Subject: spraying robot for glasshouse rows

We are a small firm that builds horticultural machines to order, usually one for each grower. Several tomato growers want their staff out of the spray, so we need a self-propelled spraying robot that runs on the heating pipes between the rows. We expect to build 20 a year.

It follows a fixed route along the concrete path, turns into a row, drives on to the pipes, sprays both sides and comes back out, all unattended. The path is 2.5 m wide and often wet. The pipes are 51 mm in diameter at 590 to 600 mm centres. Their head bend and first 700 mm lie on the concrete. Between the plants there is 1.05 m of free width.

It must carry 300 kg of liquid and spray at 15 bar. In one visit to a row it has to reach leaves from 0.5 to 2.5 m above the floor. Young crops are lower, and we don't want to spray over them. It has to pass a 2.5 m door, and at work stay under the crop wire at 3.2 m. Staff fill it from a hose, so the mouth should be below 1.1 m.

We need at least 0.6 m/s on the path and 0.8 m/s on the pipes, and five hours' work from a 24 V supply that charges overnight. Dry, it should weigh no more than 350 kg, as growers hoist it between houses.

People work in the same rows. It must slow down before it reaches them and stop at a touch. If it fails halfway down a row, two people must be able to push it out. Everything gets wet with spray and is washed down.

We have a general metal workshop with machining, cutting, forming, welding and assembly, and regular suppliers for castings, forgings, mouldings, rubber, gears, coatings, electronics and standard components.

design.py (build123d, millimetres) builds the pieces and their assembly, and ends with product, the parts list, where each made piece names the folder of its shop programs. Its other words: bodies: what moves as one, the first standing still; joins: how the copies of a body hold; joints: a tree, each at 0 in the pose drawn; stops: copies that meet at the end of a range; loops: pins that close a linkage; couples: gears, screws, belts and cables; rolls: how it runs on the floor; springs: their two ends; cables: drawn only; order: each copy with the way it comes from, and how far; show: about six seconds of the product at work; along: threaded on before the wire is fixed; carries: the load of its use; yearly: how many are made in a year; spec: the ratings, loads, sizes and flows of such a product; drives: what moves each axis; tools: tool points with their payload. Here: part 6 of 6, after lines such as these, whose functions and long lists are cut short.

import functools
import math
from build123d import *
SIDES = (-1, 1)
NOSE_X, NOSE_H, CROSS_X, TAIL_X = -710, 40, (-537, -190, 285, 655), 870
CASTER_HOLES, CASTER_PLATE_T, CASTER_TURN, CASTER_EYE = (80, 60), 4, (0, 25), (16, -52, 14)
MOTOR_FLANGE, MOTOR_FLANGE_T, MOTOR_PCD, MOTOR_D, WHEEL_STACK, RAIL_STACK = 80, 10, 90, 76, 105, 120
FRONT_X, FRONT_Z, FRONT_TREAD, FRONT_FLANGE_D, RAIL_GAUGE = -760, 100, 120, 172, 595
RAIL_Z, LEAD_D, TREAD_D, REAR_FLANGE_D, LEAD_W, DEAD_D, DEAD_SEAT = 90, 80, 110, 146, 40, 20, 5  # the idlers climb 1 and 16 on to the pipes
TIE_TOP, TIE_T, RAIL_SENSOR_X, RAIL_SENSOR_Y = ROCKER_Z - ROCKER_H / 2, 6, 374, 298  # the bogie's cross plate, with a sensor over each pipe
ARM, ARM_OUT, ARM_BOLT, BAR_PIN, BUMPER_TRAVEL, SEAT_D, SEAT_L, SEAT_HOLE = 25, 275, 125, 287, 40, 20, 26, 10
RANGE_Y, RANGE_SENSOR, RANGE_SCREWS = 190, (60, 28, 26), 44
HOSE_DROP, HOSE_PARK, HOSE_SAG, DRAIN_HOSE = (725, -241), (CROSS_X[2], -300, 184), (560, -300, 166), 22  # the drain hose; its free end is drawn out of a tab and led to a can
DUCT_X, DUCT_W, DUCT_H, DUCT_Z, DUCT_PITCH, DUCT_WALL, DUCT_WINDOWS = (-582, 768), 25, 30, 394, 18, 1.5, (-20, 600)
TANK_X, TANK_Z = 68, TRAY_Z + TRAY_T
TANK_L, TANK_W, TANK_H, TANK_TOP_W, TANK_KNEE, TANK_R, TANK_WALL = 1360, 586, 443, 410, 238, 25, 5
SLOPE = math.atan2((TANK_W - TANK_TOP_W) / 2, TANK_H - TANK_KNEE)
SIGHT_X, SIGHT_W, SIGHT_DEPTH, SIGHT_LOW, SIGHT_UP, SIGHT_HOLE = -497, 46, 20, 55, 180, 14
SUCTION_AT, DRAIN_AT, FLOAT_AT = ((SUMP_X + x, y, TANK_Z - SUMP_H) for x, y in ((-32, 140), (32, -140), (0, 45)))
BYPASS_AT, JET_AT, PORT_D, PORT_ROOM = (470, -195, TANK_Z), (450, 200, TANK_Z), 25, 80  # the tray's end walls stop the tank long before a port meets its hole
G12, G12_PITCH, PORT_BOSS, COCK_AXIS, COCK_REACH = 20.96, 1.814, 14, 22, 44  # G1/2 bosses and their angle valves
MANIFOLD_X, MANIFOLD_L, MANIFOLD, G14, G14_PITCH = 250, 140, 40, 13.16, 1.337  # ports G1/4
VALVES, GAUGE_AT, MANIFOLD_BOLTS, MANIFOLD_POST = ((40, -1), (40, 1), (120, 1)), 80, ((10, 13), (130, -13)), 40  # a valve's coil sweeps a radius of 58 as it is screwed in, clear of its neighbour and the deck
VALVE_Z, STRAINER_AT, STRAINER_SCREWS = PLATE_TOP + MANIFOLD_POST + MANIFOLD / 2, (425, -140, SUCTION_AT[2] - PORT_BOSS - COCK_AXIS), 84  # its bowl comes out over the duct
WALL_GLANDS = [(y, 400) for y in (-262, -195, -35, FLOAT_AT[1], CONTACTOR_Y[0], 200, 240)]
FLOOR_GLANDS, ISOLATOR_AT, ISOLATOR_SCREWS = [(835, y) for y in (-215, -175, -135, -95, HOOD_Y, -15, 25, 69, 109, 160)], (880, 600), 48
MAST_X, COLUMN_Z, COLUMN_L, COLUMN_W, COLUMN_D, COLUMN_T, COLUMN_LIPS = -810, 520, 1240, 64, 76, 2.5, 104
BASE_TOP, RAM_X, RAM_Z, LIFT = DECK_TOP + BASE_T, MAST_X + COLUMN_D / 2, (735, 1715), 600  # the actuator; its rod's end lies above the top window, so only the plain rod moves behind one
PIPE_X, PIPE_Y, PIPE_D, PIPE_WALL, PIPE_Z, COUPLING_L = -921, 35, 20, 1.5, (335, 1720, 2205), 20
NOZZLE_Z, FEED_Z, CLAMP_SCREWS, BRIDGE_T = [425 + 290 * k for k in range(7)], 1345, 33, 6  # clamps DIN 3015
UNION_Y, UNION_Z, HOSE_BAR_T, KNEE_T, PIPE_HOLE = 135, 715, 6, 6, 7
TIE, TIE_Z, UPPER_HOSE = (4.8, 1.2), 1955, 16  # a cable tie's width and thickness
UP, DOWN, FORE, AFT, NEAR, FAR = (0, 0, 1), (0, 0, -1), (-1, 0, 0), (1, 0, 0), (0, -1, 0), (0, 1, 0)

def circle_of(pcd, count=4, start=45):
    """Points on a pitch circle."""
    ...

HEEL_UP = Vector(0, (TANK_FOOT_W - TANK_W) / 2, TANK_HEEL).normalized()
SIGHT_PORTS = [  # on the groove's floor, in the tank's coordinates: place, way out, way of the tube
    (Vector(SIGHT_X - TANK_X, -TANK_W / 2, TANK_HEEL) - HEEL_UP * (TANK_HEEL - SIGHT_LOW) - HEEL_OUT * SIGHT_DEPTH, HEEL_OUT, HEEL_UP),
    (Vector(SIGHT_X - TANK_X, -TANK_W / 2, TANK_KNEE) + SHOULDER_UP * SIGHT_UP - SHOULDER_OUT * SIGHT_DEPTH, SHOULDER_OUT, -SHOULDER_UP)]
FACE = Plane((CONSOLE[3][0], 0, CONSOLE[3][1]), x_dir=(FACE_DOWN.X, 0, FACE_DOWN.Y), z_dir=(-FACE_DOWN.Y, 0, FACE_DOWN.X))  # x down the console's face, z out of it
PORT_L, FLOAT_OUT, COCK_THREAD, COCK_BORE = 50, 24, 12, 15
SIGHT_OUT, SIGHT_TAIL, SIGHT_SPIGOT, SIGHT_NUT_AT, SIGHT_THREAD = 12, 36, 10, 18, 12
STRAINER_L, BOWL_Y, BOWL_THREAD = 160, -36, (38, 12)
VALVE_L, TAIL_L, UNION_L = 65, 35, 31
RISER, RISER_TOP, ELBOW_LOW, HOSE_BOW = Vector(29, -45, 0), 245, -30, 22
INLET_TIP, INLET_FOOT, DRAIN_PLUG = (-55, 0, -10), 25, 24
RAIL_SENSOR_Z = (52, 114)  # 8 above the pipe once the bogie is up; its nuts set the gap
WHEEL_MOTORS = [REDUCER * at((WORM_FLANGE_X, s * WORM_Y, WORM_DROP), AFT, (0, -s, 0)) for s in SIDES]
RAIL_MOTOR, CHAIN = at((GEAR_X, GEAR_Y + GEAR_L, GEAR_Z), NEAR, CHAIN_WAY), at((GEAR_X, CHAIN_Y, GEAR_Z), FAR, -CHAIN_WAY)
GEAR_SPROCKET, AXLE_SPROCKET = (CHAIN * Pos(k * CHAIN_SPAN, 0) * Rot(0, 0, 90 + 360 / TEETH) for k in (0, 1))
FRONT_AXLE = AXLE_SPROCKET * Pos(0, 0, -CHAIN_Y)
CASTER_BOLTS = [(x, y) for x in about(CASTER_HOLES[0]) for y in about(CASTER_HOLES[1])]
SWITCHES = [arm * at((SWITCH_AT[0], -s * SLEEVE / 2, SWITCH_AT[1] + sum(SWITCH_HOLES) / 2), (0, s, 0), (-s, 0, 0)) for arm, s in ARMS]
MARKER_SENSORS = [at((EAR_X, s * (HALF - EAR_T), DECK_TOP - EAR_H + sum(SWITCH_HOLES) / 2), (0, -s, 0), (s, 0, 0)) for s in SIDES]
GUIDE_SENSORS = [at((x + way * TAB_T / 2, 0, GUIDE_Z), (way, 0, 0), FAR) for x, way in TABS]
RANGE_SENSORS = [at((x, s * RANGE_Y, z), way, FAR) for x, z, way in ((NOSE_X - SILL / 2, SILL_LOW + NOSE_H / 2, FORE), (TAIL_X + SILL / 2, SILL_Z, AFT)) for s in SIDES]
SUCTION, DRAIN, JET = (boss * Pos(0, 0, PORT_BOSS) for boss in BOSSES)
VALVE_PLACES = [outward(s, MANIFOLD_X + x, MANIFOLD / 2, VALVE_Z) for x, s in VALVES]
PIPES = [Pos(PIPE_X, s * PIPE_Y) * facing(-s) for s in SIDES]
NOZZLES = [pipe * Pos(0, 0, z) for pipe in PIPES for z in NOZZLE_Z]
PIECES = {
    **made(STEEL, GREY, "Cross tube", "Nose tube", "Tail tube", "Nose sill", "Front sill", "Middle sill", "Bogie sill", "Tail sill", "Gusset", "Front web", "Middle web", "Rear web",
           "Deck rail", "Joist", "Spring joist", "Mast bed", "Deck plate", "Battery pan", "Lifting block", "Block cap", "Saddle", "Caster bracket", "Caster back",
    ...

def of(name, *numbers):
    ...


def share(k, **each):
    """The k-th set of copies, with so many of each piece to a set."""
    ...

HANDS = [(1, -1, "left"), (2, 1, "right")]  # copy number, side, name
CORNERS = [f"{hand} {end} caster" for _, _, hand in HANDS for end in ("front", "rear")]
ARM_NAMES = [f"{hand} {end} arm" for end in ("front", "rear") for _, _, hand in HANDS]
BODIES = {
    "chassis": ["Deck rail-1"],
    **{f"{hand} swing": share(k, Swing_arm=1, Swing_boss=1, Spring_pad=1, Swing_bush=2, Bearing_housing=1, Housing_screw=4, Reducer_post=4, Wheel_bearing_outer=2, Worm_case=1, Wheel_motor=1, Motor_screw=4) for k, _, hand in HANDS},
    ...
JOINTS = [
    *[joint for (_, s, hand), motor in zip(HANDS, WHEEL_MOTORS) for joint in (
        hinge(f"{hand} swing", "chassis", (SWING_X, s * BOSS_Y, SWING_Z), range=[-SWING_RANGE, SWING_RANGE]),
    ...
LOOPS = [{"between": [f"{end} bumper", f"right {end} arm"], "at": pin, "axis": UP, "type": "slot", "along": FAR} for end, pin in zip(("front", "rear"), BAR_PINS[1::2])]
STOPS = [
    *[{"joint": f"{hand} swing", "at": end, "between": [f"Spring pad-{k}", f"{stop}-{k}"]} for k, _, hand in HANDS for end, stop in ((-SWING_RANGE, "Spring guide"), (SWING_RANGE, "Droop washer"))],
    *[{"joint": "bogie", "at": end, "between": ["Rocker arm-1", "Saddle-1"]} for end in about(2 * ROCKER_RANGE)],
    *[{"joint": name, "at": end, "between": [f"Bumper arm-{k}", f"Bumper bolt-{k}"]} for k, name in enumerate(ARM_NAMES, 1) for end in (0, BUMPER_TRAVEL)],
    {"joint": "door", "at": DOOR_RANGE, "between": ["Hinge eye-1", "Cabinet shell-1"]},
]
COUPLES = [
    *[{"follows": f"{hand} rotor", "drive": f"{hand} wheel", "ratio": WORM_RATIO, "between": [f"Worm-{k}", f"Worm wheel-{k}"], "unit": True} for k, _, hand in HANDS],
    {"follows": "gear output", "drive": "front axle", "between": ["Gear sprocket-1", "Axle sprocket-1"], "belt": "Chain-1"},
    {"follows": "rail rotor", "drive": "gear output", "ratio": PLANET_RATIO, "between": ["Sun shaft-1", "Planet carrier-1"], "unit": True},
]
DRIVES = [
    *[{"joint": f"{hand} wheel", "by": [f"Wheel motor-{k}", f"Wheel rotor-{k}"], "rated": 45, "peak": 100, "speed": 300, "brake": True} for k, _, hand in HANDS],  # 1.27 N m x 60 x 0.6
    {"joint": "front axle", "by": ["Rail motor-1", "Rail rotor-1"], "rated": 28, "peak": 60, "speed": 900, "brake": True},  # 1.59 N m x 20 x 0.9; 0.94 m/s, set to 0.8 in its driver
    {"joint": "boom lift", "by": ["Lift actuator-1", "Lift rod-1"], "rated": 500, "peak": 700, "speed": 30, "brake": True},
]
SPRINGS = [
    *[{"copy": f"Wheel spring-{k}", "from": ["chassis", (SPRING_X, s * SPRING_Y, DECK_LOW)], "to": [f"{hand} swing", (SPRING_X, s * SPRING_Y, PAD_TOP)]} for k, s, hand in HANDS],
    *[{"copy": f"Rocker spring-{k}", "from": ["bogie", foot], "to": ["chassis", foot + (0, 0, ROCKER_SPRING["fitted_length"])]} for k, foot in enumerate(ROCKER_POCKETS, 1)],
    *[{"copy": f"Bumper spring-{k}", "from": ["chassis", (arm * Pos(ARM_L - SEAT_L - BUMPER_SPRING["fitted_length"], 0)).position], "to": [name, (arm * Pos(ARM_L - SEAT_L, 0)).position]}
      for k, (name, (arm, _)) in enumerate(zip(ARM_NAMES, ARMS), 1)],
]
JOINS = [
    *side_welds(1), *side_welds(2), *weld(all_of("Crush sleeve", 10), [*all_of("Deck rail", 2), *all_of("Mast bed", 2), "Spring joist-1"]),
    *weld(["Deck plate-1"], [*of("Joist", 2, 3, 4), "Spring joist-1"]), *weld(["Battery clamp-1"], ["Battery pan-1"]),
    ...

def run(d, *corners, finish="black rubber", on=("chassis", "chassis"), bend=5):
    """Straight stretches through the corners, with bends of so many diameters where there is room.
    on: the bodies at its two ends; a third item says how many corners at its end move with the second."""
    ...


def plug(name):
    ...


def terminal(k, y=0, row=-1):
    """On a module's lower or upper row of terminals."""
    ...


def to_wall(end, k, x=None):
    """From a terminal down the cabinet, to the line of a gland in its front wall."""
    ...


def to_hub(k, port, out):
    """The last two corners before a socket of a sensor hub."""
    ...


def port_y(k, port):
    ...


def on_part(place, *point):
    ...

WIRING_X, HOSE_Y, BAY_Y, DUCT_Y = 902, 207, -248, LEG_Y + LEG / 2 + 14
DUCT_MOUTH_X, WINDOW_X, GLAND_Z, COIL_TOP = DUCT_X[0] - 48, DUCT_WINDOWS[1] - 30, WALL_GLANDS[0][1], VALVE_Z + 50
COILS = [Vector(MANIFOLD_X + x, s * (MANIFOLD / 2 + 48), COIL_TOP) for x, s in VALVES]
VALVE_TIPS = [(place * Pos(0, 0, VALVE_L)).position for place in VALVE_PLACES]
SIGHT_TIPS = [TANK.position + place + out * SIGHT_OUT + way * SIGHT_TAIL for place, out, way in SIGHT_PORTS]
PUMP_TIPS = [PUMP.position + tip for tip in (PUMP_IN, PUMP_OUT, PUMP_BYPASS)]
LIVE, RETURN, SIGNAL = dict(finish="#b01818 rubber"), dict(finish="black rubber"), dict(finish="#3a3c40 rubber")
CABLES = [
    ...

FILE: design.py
    # valves and float switch
    run(6, *to_wall(plug("valves"), 2), (520, *WALL_GLANDS[2]), (450, COILS[2].Y, COIL_TOP + 35), COILS[2] + (6, 0, 35), COILS[2] + (6, 0, 0)),
    *[run(4, COILS[k] + (-8, 0, 0), COILS[k] + (-8, 0, 25), COILS[k - 1] + (x, 0, 25), COILS[k - 1] + (x, 0, 0)) for k, x in ((2, 6), (1, -8))],
    run(6, *to_wall(plug("float"), 3), (*FLOAT_AT[:2], GLAND_Z), Vector(FLOAT_AT) - (0, 0, FLOAT_OUT), **SIGNAL),
    # front sensors
    run(8, *to_wall(terminal(1, -12), 1), (WINDOW_X + 68, *WALL_GLANDS[1]), (WINDOW_X + 3, -DUCT_Y, DUCT_Z - 6), (DUCT_MOUTH_X, -DUCT_Y, DUCT_Z - 6), (DUCT_MOUTH_X, -240, 290), *to_hub(0, 0, 33), **SIGNAL),
    *[run(4, start := on_part(SWITCHES[k], 13 * s, 0, 6), (-660, start.Y, start.Z), (-660, start.Y, 195), (-635, start.Y, 225), *to_hub(0, port, 28), **SIGNAL) for k, s, port in ((0, 1, 2), (1, -1, 6))],
    run(5, start := (GUIDE_SENSORS[0] * Pos(60, 20, 15)).position, (start.X, start.Y, 192), (-568, start.Y, 192), *to_hub(0, 4, 60), **SIGNAL),
    *[run(4, start := on_part(sensor, 0, -RANGE_SENSOR[1] / 2, 13), (start.X, start.Y, 262), (-690, port_y(0, port), 262), (-640, port_y(0, port), 262), *to_hub(0, port, 23), **SIGNAL)
      for sensor, port in zip(RANGE_SENSORS, (3, 5))],
    # rear sensors
    *[run(6, start := on_part(sensor, 0, RANGE_SENSOR[1] / 2, 13), (start.X, start.Y, 253), (875, gland[1], 253), (*gland, 253), (*gland, 360),
          (897, gland[1], 420), (897, terminal(1, y)[1], 600), (897, *terminal(1, y)[1:]), terminal(1, y), **SIGNAL) for sensor, gland, y in zip(RANGE_SENSORS[2:], FLOOR_GLANDS[8:], (-3, 5))],
    run(8, plug("rear"), (WIRING_X, *plug("rear")[1:]), (WIRING_X, FLOOR_GLANDS[7][1], 520), (*FLOOR_GLANDS[7], 450), (*FLOOR_GLANDS[7], 269), (770, port_y(1, 0), 269), *to_hub(1, 0, 53), **SIGNAL),
    run(5, start := (GUIDE_SENSORS[1] * Pos(70, -20, 15)).position, start + (0, 0, 45), (795, port_y(1, 1), 165), *to_hub(1, 1, 28), **SIGNAL),
    *[run(4, start := SWITCHES[k].position + (0, 6 * s, 20), (start.X, start.Y, 192), (start.X, port_y(1, port), 192), *to_hub(1, port, 35), **SIGNAL) for k, s, port in ((2, -1, 2), (3, 1, 7))],
    *[run(4, start := sensor.position - (13, 6 * s, 0), (TAIL_X - 5, start.Y, start.Z), (TAIL_X - 5, port_y(1, port), start.Z), (798, port_y(1, port), start.Z), *to_hub(1, port, 25), **SIGNAL)
      for sensor, s, port in zip(MARKER_SENSORS, SIDES, (4, 5))],
    *[run(4, *to_hub(1, port, 35)[::-1], (740, port_y(1, port), 176), (650, port_y(1, port), 176), (650, s * 214, 176), (500, s * 214, 176), (RAIL_SENSOR_X, s * 214, 135), (RAIL_SENSOR_X, s * RAIL_SENSOR_Y, 135),
          (RAIL_SENSOR_X, s * RAIL_SENSOR_Y, RAIL_SENSOR_Z[1]), on=("chassis", "bogie", 3), **SIGNAL) for s, port in zip(SIDES, (3, 6))],

    # hoses: suction valve, strainer, pump, manifold; bypass and stirring jet back to the tank. Each hose from the tank goes round a bend, which gives as the tank shifts in its tray
    run(20, on_part(SUCTION, COCK_REACH, 0, COCK_AXIS), (SUCTION_AT[0], *STRAINER_AT[1:]), Vector(STRAINER_AT) + (STRAINER_L / 2, 0, 0), bend=4),
    run(20, start := Vector(STRAINER_AT) - (STRAINER_L / 2, 0, 0), start - (25, 0, 0), PUMP_TIPS[0] + (28, 0, 0), PUMP_TIPS[0]),
    run(14, PUMP_TIPS[1], (PUMP_TIPS[1].X, 0, VALVE_Z), (MANIFOLD_X - TAIL_L, 0, VALVE_Z)),
    run(14, PUMP_TIPS[2], PUMP_TIPS[2] + (35, 0, 0), (385, BYPASS_AT[1], VALVE_Z), (*BYPASS_AT[:2], VALVE_Z), Vector(BYPASS_AT) - (0, 0, PORT_L)),
    run(14, VALVE_TIPS[2], (VALVE_TIPS[2].X, 135, VALVE_Z), (*JET_AT[:2], VALVE_Z), on_part(JET, 0, 0, TAIL_L)),
    # the drain hose, and the sight tube
    run(DRAIN_HOSE, start := on_part(DRAIN, COCK_REACH, 0, COCK_AXIS), (*HOSE_DROP, start.Z), (*HOSE_DROP, 186), (650, HOSE_PARK[1], 186), HOSE_SAG, Vector(HOSE_PARK) + (60, 0, 0), Vector(HOSE_PARK) - (15, 0, 0),
        finish="#8b8f94 plastic", bend=3),
    run(12, SIGHT_TIPS[0], SIGHT_TIPS[0] + HEEL_UP * 8, (SIGHT_X, SIGHT_DEPTH - SIGHT_OUT - TANK_W / 2, TANK_Z + TANK_KNEE - (SIGHT_DEPTH - SIGHT_OUT) * math.tan(SLOPE / 2)), SIGHT_TIPS[1], finish="#0b2f73 plastic"),
    # hoses to the boom: valve to union, both past the batteries' left end; the slack loop to the lower pipe; hand valve to the upper pipe
    *[run(14, tip, (tip.X, s * HOSE_Y, VALVE_Z), *way, (-655, s * UNION_Y, way[-1][2]), (-655, s * UNION_Y, UNION_Z), (MAST_X + COLUMN_D + UNION_L, s * UNION_Y, UNION_Z), bend=3) for s, tip, way in zip(SIDES, VALVE_TIPS, (
        [(170, -HOSE_Y, 342), (-60, -HOSE_Y, 342), (-140, BAY_Y, 346), (-530, BAY_Y, 346)],
        [(-112, HOSE_Y, 364), (-112, BAY_Y, 364), (-560, BAY_Y, 364), (-560, UNION_Y, 364)]))],
    *[{"d": 18, "finish": "black rubber", "through": [["chassis", (MAST_X + COLUMN_D - UNION_L, s * UNION_Y, UNION_Z), FORE], ["chassis", (PIPE_X - 40, s * UNION_Y, UNION_Z - 95), (-1, 0, -1)],
                                                      ["boom", (PIPE_X - 100, s * PIPE_Y, PIPE_Z[0] - 5), (1, 0, -0.2)], ["boom", Vector(PIPE_X, s * PIPE_Y, PIPE_Z[0]) + INLET_TIP, AFT]]} for s in SIDES],
    *[run(UPPER_HOSE, *[(pipe * Pos(RISER + (0, y, z))).position for y, z in ((0, FEED_Z + RISER_TOP), (0, FEED_Z + RISER_TOP + 60), (-HOSE_BOW, TIE_Z - 60), (-HOSE_BOW, TIE_Z + 60), (0, PIPE_Z[2] - 90), (0, PIPE_Z[2] + ELBOW_LOW))],
          on=("boom", "boom"), bend=30) for pipe in PIPES],
]


# ---------------------------------------------------------------- order of assembly


def put(way, copies, travel=100):
    return {"put": copies, "from": way, "travel": travel}


def led(copies, *moves):
    return {"put": copies, "path": moves}


def group(name, way, travel, *steps):
    """Built aside, and then brought in as one."""
    return [{"group": name, "steps": list(steps)}, put(way, [f"@{name}"], travel)]


def both(outer=1, travel=100, **each):
    """Each side's copies from its own outside, or with outer -1 from the middle."""
    return [put((0, s * outer, 0), share(k, **each), travel) for k, s, _ in HANDS]


def one(**each):
    return share(1, **each)


def motor_screws(k, motor, aside):
    """Each is drawn back beside its motor, lifted off it, and let down clear of it."""
    heights = [(motor * Pos(xy)).position.Z - motor.position.Z for xy in circle_of(MOTOR_PCD)]
    return [led([screw], motor.z_axis.direction * -25, (0, 0, math.copysign(20, z)), aside, (0, 0, -300)) for screw, z in zip(share(k, Motor_screw=4), heights)]


def floor_drive(k, s, hand):
    out, inner, mine, axis = (0, s, 0), (0, -s, 0), functools.partial(share, k), -WHEEL_MOTORS[k - 1].z_axis.direction
    bearings = list(zip(mine(Wheel_bearing_inner=2), mine(Wheel_bearing_outer=2)))
    keys, bushes = mine(Key=2), mine(Swing_bush=2)
    return [
        *group(f"{hand} drive", DOWN, 300,
               {"put": mine(Swing_arm=1)}, put(out, mine(Swing_boss=1)), put(inner, mine(Spring_pad=1)), put(inner, bushes[:1]), put(out, bushes[1:]),
               *group(f"{hand} hub", out, 220, {"put": mine(Bearing_housing=1)}, put(inner, bearings[1]), put(inner, mine(Bearing_spacer=1)), put(inner, bearings[0]), put(out, mine(Stub_shaft=1), 260),
                      put(inner, mine(Circlip=1), 150)),
               put(inner, mine(Reducer_post=4), 150), put(UP, keys), put(inner, mine(Worm_case=1, Worm_wheel=1, Worm=1)), put(out, mine(Housing_screw=4))),
        put(out, mine(Pivot_pin=1)), led(mine(Pivot_nut=1), (0, -20 * s, 0), (0, 0, -200)), put(DOWN, mine(Droop_washer=1)), put(DOWN, share(k + 2, Jam_nut=1)), put(DOWN, mine(Droop_nut=1)),
        led(mine(Wheel_motor=1, Wheel_rotor=1), axis * 34, (0, -70 * s, 0), (0, 0, -250)), *motor_screws(k, WHEEL_MOTORS[k - 1], (0, -130 * s, 0)),
        # tyres are cured on their cores, not pushed on
        *group(f"{hand} floor wheel", out, 100, {"put": mine(Wheel_disc=1)}, put(out, mine(Tyre=1))), put(out, mine(Hub_plate=1)), put(out, mine(Wheel_screw=6, End_bolt=1))]


def idler_axle(n, name):
    pair = lambda k: [f"{name} bearing inner-{k}", f"{name} bearing outer-{k}"]
    return group(f"{name} axle", FAR, 60, {"put": [f"Bogie axle-{n}"]}, put(FAR, [("Lead spacer-1", "Rear spacer-1")[n - 1]]), *[step for k, s, _ in HANDS for step in (
        *group(f"{name} roller {k}", (0, s, 0), 120, {"put": [f"{name} roller-{k}"]}, put((0, -s, 0), pair(2 * k - 1)), put((0, s, 0), pair(2 * k))), put((0, s, 0), [f"Axle spacer-{2 * k + n - 2}"]))],
        *(both(Rear_flange=1) + both(Roller_screw=4)) * (n - 1))


def bumper(k, name, way, *bar):
    """The arms, each with its spring between two seats, and then the bar on their ends."""
    arms = [step for n in (2 * k - 1, 2 * k) for step in group(
        f"bumper arm {n}", way, 320, {"put": share(n, Bumper_arm=1)}, put(way, share(n + 4, Spring_seat=1)), put(-Vector(way), share(n, Bumper_spring=1), 300), put(-Vector(way), share(n, Spring_seat=1), 300))]
    return arms + group(f"{name} bumper", way, 60, *bar)


RAIL_DRIVE_STEPS = [
    led(one(Planet_case=1, Sun_shaft=1, Planet_carrier=1), (0, 50, 0), (0, 0, -250)), put(NEAR, one(Gear_bolt=4), 30),
    led(["Gear sprocket-1"], (0, -45, 0), (0, 0, -250)), put(GEAR_SPROCKET.x_axis.direction, ["Set screw-1"], 30),
    led(one(Rail_motor=1, Rail_rotor=1), (0, 32, 0), (0, 0, -250)), *motor_screws(3, RAIL_MOTOR, (110, 0, 0))[::-1],
    *both(Flange_bearing=1, Bearing_insert=1), *both(Bearing_bolt=2), *both(-1, Bearing_nut=2),
    put(DOWN, ["Axle sprocket-1"], 200), put(FAR, ["Front axle-1"], 700), put(-AXLE_SPROCKET.x_axis.direction, ["Cross pin-1"], 150), put(UP, one(Insert_screw=2), 12),
    led(one(Guard_post=4), (0, -8, 0), (0, 0, -200)), {"put": ["Chain-1"], "in_place": "threaded"},
    led(["Chain guard-1"], (0, -33, 0), (0, 0, 16), (-330, 0, 0)), put(DOWN, ["Chain guard-2"], 200), led(one(Guard_screw=4), (0, -12, 0), (0, 0, -200)),
    put(FRONT_AXLE.x_axis.direction, one(Roller_key=2), 30),
    *[step for k, s, hand in HANDS for step in group(f"{hand} front roller", (0, s, 0), 100, {"put": share(k, Front_roller=1)}, {"put": share(k, Roller_tyre=1), "in_place": "poured"})],
    *both(Front_flange=1), *both(Flange_screw=4, Centre_screw=1)]

ORDER = [
    # the chassis, welded in a jig
    {"put": ["Deck rail-1"]}, put(FAR, one(Joist=4, Spring_joist=1)), put(FAR, ["Deck rail-2"]), put(DOWN, one(Gusset=8)), put(DOWN, one(Cross_tube=4)),
    put(DOWN, one(Nose_sill=2, Front_sill=2, Middle_sill=2, Bogie_sill=2, Tail_sill=2)), put(FORE, ["Nose tube-1"]), put(AFT, ["Tail tube-1"]),
    put(DOWN, one(Front_web=2, Middle_web=2, Rear_web=2)), put(FORE, one(Mast_bed=2)), put(UP, one(Crush_sleeve=10, Deck_plate=1, Battery_pan=1, Leg=8)),
    put(UP, one(Battery_clamp=1, Leg_cap=8)), put(DOWN, one(Battery_nut=4, Spring_guide=2)),
    *both(Lifting_block=2, Caster_bracket=2), put(UP, one(Block_cap=4)), put(DOWN, one(Saddle=2, Caster_back=4, Swing_hanger=4, Axle_shelf=2, Sensor_tab=2, Drain_tab=1, Gear_mount=1, Front_hanger=2, Rear_hanger=2)),
    put(DOWN, one(Axle_stay=2, Bumper_sleeve=4)), put(FORE, ["Cable stop-1"]), put(AFT, ["Release tab-1"]), put(UP, one(Eye_bolt=4)), put(FORE, one(Deck_plug=4), 350), put(AFT, one(Sill_plug=2)), *both(Web_bolt=2), *both(-1, Web_nut=2),
    # front axle and rail drive
    *RAIL_DRIVE_STEPS, put(AFT, ["Release knob-1"]), put(FORE, ["Release nut-1"]),
    # sensors, bumpers and casters
    put(AFT, of("Rivet nut", 5, 6, 11, 12, 13, 14), 40), put(FORE, of("Rivet nut", 3, 4, 7, 8, 9, 10), 40), put(NEAR, of("Rivet nut", 15, 16, 17, 18)), put(FAR, of("Rivet nut", 19, 20, 21)),
    *[led(copies, (45, 0, 0), (0, -190, 0), (0, 0, 200)) for copies in (one(Rivet_nut=2), one(Sensor_hub=1), one(Hub_screw=2))],
    *[put(way, share(k, **each)) for k, way in ((1, FORE), (2, AFT)) for each in (dict(Range_sensor=2), dict(Range_screw=4))],
    put(DOWN, ["Guide sensor-1"]), led(one(Guide_screw=2), (40, 0, 0), (0, 0, -150)), put(FORE, share(2, Sensor_hub=1, Guide_sensor=1)), put(FORE, share(2, Hub_screw=2, Guide_screw=2)),
    put(AFT, of("Sleeve liner", 1, 2, 7, 8), 35), put(FORE, of("Sleeve liner", 3, 4, 5, 6), 35),
    *[put((0, s, 0), [f"Bumper switch-{k}", f"Bumper switch-{k + 2}"], 25) for k, s, _ in HANDS], *[put((0, s, 0), share(k, Switch_screw=2) + share(k + 2, Switch_screw=2), 30) for k, s, _ in HANDS],
    *bumper(1, "front", FORE, {"put": ["Front bar-1"]}, put(FORE, ["Front blade-1"])), put(UP, one(Front_pin=2)),
    *bumper(2, "rear", AFT, {"put": ["Rear bar-1"]}, *both(Bar_cap=1), put(FORE, one(Bar_washer=4))), put(UP, one(Rear_pin=2)),
    *[put((0, s * way, 0), of(name, k, k + 2), 65) for name, way in (("Bumper bolt", 1), ("Bumper nut", -1)) for k, s, _ in HANDS],
    *[put(DOWN, share(k, Caster_plate=1, Caster_fork=1, Caster_wheel=1, Caster_tyre=1)) for k in range(1, 5)],
    *[led(of("Caster bolt", k, k + 4, k + 8, k + 12), (0, 0, -27), (2 * x, 2 * y, 0), (0, 0, -120)) for k, (x, y) in enumerate(CASTER_BOLTS, 1)], put(UP, one(Caster_nut=16)),
    put(AFT, ["Charge hood-1"]), put(AFT, one(Hood_screw=2)), put(DOWN, one(Charge_socket=1, Socket_cap=1)), put(UP, one(Socket_screw=2)),
    # batteries and pump set
    put(FAR, one(Battery=2), 600), put(UP, one(Battery_bolt=4), 30), put(FAR, ["Main fuse-1"]), put(FAR, one(Fuse_bolt=1, Pole_bolt=3)), put(FAR, one(Fuse_boot=1, Pole_boot=3)),
    put(UP, one(Pump_bobbin=4, Manifold_post=2, Strainer=1)),
    *group("pump set", UP, 150, {"put": ["Pump motor-1"]}, put(NEAR, ["Pump case-1"]), put(FAR, one(Case_screw=4), 25), put(NEAR, ["Pump cover-1"]), put(NEAR, one(Cover_bolt=4)), put(AFT, ["Pump head-1"]), put(AFT, one(Head_screw=4))),
    *group("valve block", UP, 150, {"put": ["Manifold-1"]}, *[put((0, s, 0), share(k, Solenoid_valve=1)) for k, (_, s) in enumerate(VALVES, 1)], put(FORE, ["Inlet tail-1"])),
    put(UP, one(Pump_screw=4, Manifold_screw=2, Strainer_bolt=2), 260), put(UP, ["Gauge-1"]), put(NEAR, ["Strainer bowl-1"]), put(DOWN, one(Deck_nut=8), 300),
    # floor drives
    put(UP, one(Jam_nut=2)), put(UP, one(Guide_bolt=2), 220), put(DOWN, one(Wheel_spring=2), 160), *floor_drive(*HANDS[0]), *floor_drive(*HANDS[1]),
    # bogie
    *group("rail bogie", DOWN, 300, {"put": ["Tie plate-1"]}, put(UP, ["Rocker arm-1"]), put(DOWN, of("Tie bolt", 1, 2)), *idler_axle(1, "Lead"), *idler_axle(2, "Rail"),
           put(FAR, ["Rocker arm-2"]), put(DOWN, of("Tie bolt", 3, 4)), *both(Axle_screw=2), *both(Rocker_bush=1),
           put(UP, one(Rail_sensor=2, Rocker_spring=2)), put(UP, one(Sensor_nut=2), 40), put(DOWN, share(2, Sensor_nut=2))),
    *[put((0, s * way, 0), [f"{name}-{k + 2}"]) for name, way in (("Pivot pin", 1), ("Pivot nut", -1)) for k, s, _ in HANDS],
    # cabinet
    *group("cabinet", UP, 100,
           {"put": ["Cabinet shell-1"]}, put(FORE, ["Cabinet front-1"]), put(DOWN, ["Cabinet floor-1"]), put(DOWN, one(Sensor_ear=2)), put(FORE, one(Plate_standoff=4)), put(NEAR, one(Hinge_pin=2)),
           put(AFT, one(Roof_rib=2, Cabinet_foot=2), 160), put(AFT, ["Door frame-1"]),
           *group("console", UP, 60, {"put": ["Console side-1"]}, put(FAR, one(Console_back=1, Console_throat=1)), put(-FACE.z_dir, one(Console_nut=4), 10), put(FAR, ["Console side-2"])), put(AFT, ["Remote holder-1"]),
           led(["Grommet-1"], (0, 0, -80), (170, 0, 0)), put(FORE, one(Gland=6, Power_gland=1)), put(AFT, one(Gland_nut=6, Power_gland_nut=1)),
           put(DOWN, of("Gland", *range(7, 13)) + of("Power gland", *range(2, 6))), led(of("Gland nut", *range(7, 13)) + of("Power gland nut", *range(2, 6)), (0, 0, 30), (150, 0, 0)),
           put(UP, ["Aerial-1"], 30), led(["Aerial nut-1"], (0, 0, -80), (150, 0, 0)),
           *group("switchgear", AFT, 200, {"put": ["Backplate-1"]}, put(FORE, one(Board_standoff=6, Backplate_nut=14)), put(AFT, one(Motor_driver=3, Contactor=3, DIN_rail=1, Controller_board=1)), put(AFT, one(Switchgear_screw=14, Board_screw=6)),
                  put(AFT, one(Lift_driver=1, Safety_relay=1, Terminal_block=1, Fuse_block=1, Converter=1, Radio_receiver=1, Precharge_relay=1, Brake_relay=1, Charge_relay=1))),
           put(AFT, one(Backplate_screw=4)), led(["Isolator-1"], (0, -50, 0), (150, 0, 0)), put(FAR, one(Isolator_screw=2)),
           *group("controls", FACE.z_dir, 80, {"put": ["Console face-1"]}, put(-FACE.z_dir, ["Console gasket-1"]), put(FACE.z_dir, one(Touch_panel=1, Key_switch=1, Stop_button=1, Start_button=1, Speed_knob=1)), put(-FACE.z_dir, one(Button_nut=4, Panel_screw=4))),
           put(FACE.z_dir, one(Face_screw=4)), *both(-1, Marker_sensor=1), *both(-1, Sensor_screw=2)),
    *[led(share(k, Cabinet_bolt=2), (0, 0, 85), (0, -30 * s, 0), (0, 0, 20), (160, 0, 0)) for k, s, _ in HANDS], put(DOWN, one(Cabinet_nut=4), 20), put(AFT, ["Door seal-1"]),
    {"group": "cabinet door", "steps": [{"put": ["Door-1"]}, put(FORE, one(Door_rail=2, Hinge_nut=4)), put(FORE, one(Door_upright=2)), put(AFT, one(Latch_body=2, Latch_key=2)),
                                        *[put(FORE, one(**{name: 2})) for name in ("Latch_nut", "Latch_cam", "Latch_screw")]]},
    led(["@cabinet door"], (0, -7.5, 0), (60, 0, 0)), put(UP, one(Hinge_eye=2), 30), put(AFT, one(Hinge_screw=4)), led(one(Remote=1, Remote_aerial=1), (0, 0, 17.5), (120, 0, 0)),
    # upper frame and tank
    *group("upper frame", UP, 200, {"put": ["Top rail-1"]}, put(FAR, one(Bearer=7)), put(FAR, ["Top rail-2"]), put(DOWN, one(Frame_pad=8, Duct_strut=3)), put(UP, ["Front tray-1"]), put(UP, ["Rear tray-1"]), *both(-1, Tray_nut=4),
           put(FORE, of("Rail plug", 1, 3)), put(AFT, of("Rail plug", 2, 4))),
    put(UP, one(Leg_washer=8)), put(UP, one(Leg_screw=8)), put(NEAR, ["Duct-1"]), put(FAR, ["Right duct-1"]), put(NEAR, one(Duct_screw=4)), put(FAR, of("Duct screw", 5, 6, 7)),
    *group("tank", UP, 250, {"put": ["Tank-1"]}, put(UP, ["Filler neck-1"]), put(DOWN, one(Tank_port=3, Return_port=1, Float_switch=1)),
           put(DOWN, one(Suction_valve=1, Suction_handle=1)), put(DOWN, one(Drain_valve=1, Drain_handle=1, Stirring_jet=1)),
           *[put(way, share(k, **{name: 1}), 30) for k, (_, out, along) in enumerate(SIGHT_PORTS, 1) for name, way in (("Sight_grommet", out), ("Sight_elbow", out), ("Sight_nut", along))]),
    put(UP, ["Filler basket-1"], 260), put(UP, one(Strap=2, Lid=1)), *both(Strap_washer=4), *both(Strap_screw=4),
    # mast and boom
    *group("mast", UP, 100, {"put": ["Mast base-1"]}, put(UP, ["Mast foot-1"]), put(AFT, ["Mast knee-1"]), put(UP, ["Column-1"]), put(AFT, one(Column_rib=4, Hose_bar=1)), put(FORE, one(Hose_union=2, Column_screw=2)),
           put(AFT, one(Column_nut=2))),
    put(UP, one(Mast_bolt=4), 80), put(DOWN, one(Mast_nut=4), 20),
    *group("carriage", UP, 1100, {"put": ["Slide-1"]}, *both(Slide_cheek=2), put(FORE, one(Clamp_bridge=4)), put(AFT, ["Ram lug-1"]), put(AFT, one(Guide_shoe=4)), *both(Shoe_screw=4),
           put(AFT, one(Lift_actuator=1, Lift_rod=1)), put(NEAR, ["Rod pin-1"])),
    put(NEAR, ["Actuator bolt-1"]), put(FAR, ["Actuator nut-1"]), put(FORE, one(Clamp_base=8)),
    *[step for k, s, hand in HANDS for step in group(
        f"{hand} spray pipe", FORE, 150, {"put": share(k, Lower_pipe=1)}, put(UP, share(k, Pipe_plug=1)), put(UP, share(k, Upper_pipe=1)),
        *[put(UP, share(n, Nozzle_body=1) if n else share(k, Feed_valve=1, Feed_handle=1)) for n in (*range(7 * k - 6, 7 * k - 2), 0, *range(7 * k - 2, 7 * k + 1))],
        put(UP, share(k, Top_elbow=1)), put(DOWN, share(k, Pipe_inlet=1, Drip_stop=7), 20), put((0, s, 0), share(k, Nozzle_cap=7), 20),
        put(DOWN, share(k, Drain_cock=1, Cock_lever=1), 20))],
    put(FORE, one(Clamp_cap=8)), put(FORE, one(Clamp_screw=16)), {"put": one(Hose_tie=2), "in_place": "tied"},
]

PAYLOAD, SPRAY_BAR = 300, 15
ROW_RUN, RAIL_WHEELS = 650, {"front axle": FRONT_TREAD, **{f"{hand} {end} roller": d for _, _, hand in HANDS for end, d in (("lead", LEAD_D), ("rear", TREAD_D))}}
BOOM_INLET = Vector(PIPE_X + 3, -PIPE_Y, PIPE_Z[0]) + INLET_TIP

product = {
    "name": "Greenhouse pipe-rail spraying robot",
    "yearly": 20,
    "pieces": PIECES, "bodies": BODIES, "joins": JOINS, "joints": JOINTS, "loops": LOOPS, "stops": STOPS, "couples": COUPLES, "springs": SPRINGS, "drives": DRIVES, "cables": CABLES, "order": ORDER,
    "rolls": {"along": FORE, "wheels": [*[[f"{hand} wheel", f"Tyre-{k}"] for k, _, hand in HANDS], *[[f"{name} wheel", f"Caster tyre-{k}"] for k, name in enumerate(CORNERS, 1)]]},
    "tools": [{"on": "Tank-1", "at": (TANK_X, 0, TANK_Z + TANK_H / 2), "payload_kg": PAYLOAD}],
    "carries": [{"on": ["Tank-1"], "newtons": round(PAYLOAD * 9.81)}],
    "show": [
        *[{"move": dict.fromkeys(ARM_NAMES, travel), "seconds": 0.25} for travel in (BUMPER_TRAVEL, 0)],
        {"move": {"roll": 450, **{f"{hand} rear caster": -s * (180 - CASTER_TURN[1]) for _, s, hand in HANDS}}, "seconds": 1.5},
        {"move": {"boom lift": LIFT}, "seconds": 1.5},
        {"move": {"roll": 450 + ROW_RUN, **{name: -round(math.degrees(2 * ROW_RUN / d)) for name, d in RAIL_WHEELS.items()}}, "seconds": 1.5, "steady": True},
        {"move": {"roll": 0, "boom lift": 0, **dict.fromkeys(RAIL_WHEELS, 0), **{f"{hand} rear caster": 0 for _, _, hand in HANDS}}, "seconds": 2}],
    "spec": {
        "grams": 285000,
        "volts": 24, "run_hours": 5,
        "flows": [
            *[{"of": "water", "bar": 0.1, "in": (valve * Pos(0, 0, 3 - COCK_THREAD)).position, "out": (valve * Pos(COCK_REACH - 3, 0, COCK_AXIS)).position, "open": {name: turn}, "shut": {name: 90 - turn}, "bore": 10}
              for valve, name, turn in ((SUCTION, "suction valve", 0), (DRAIN, "drain valve", 90))],
            {"of": "water", "bar": SPRAY_BAR, "in": (MANIFOLD_X - TAIL_L + 3, 0, VALVE_Z), "out": (VALVE_PLACES[0] * Pos(0, 0, VALVE_L - 3)).position, "bore": 5},
            {"of": "water", "bar": SPRAY_BAR, "in": BOOM_INLET, "out": (NOZZLES[0] * Pos(0, -66, 0)).position, "bore": 5},
            {"of": "water", "bar": SPRAY_BAR, "in": BOOM_INLET, "out": (PIPES[0] * Pos(RISER + (0, 0, FEED_Z + RISER_TOP - 3))).position,
             "open": {"left top cock": 0}, "shut": {"left top cock": 90}, "bore": 5}]},
}
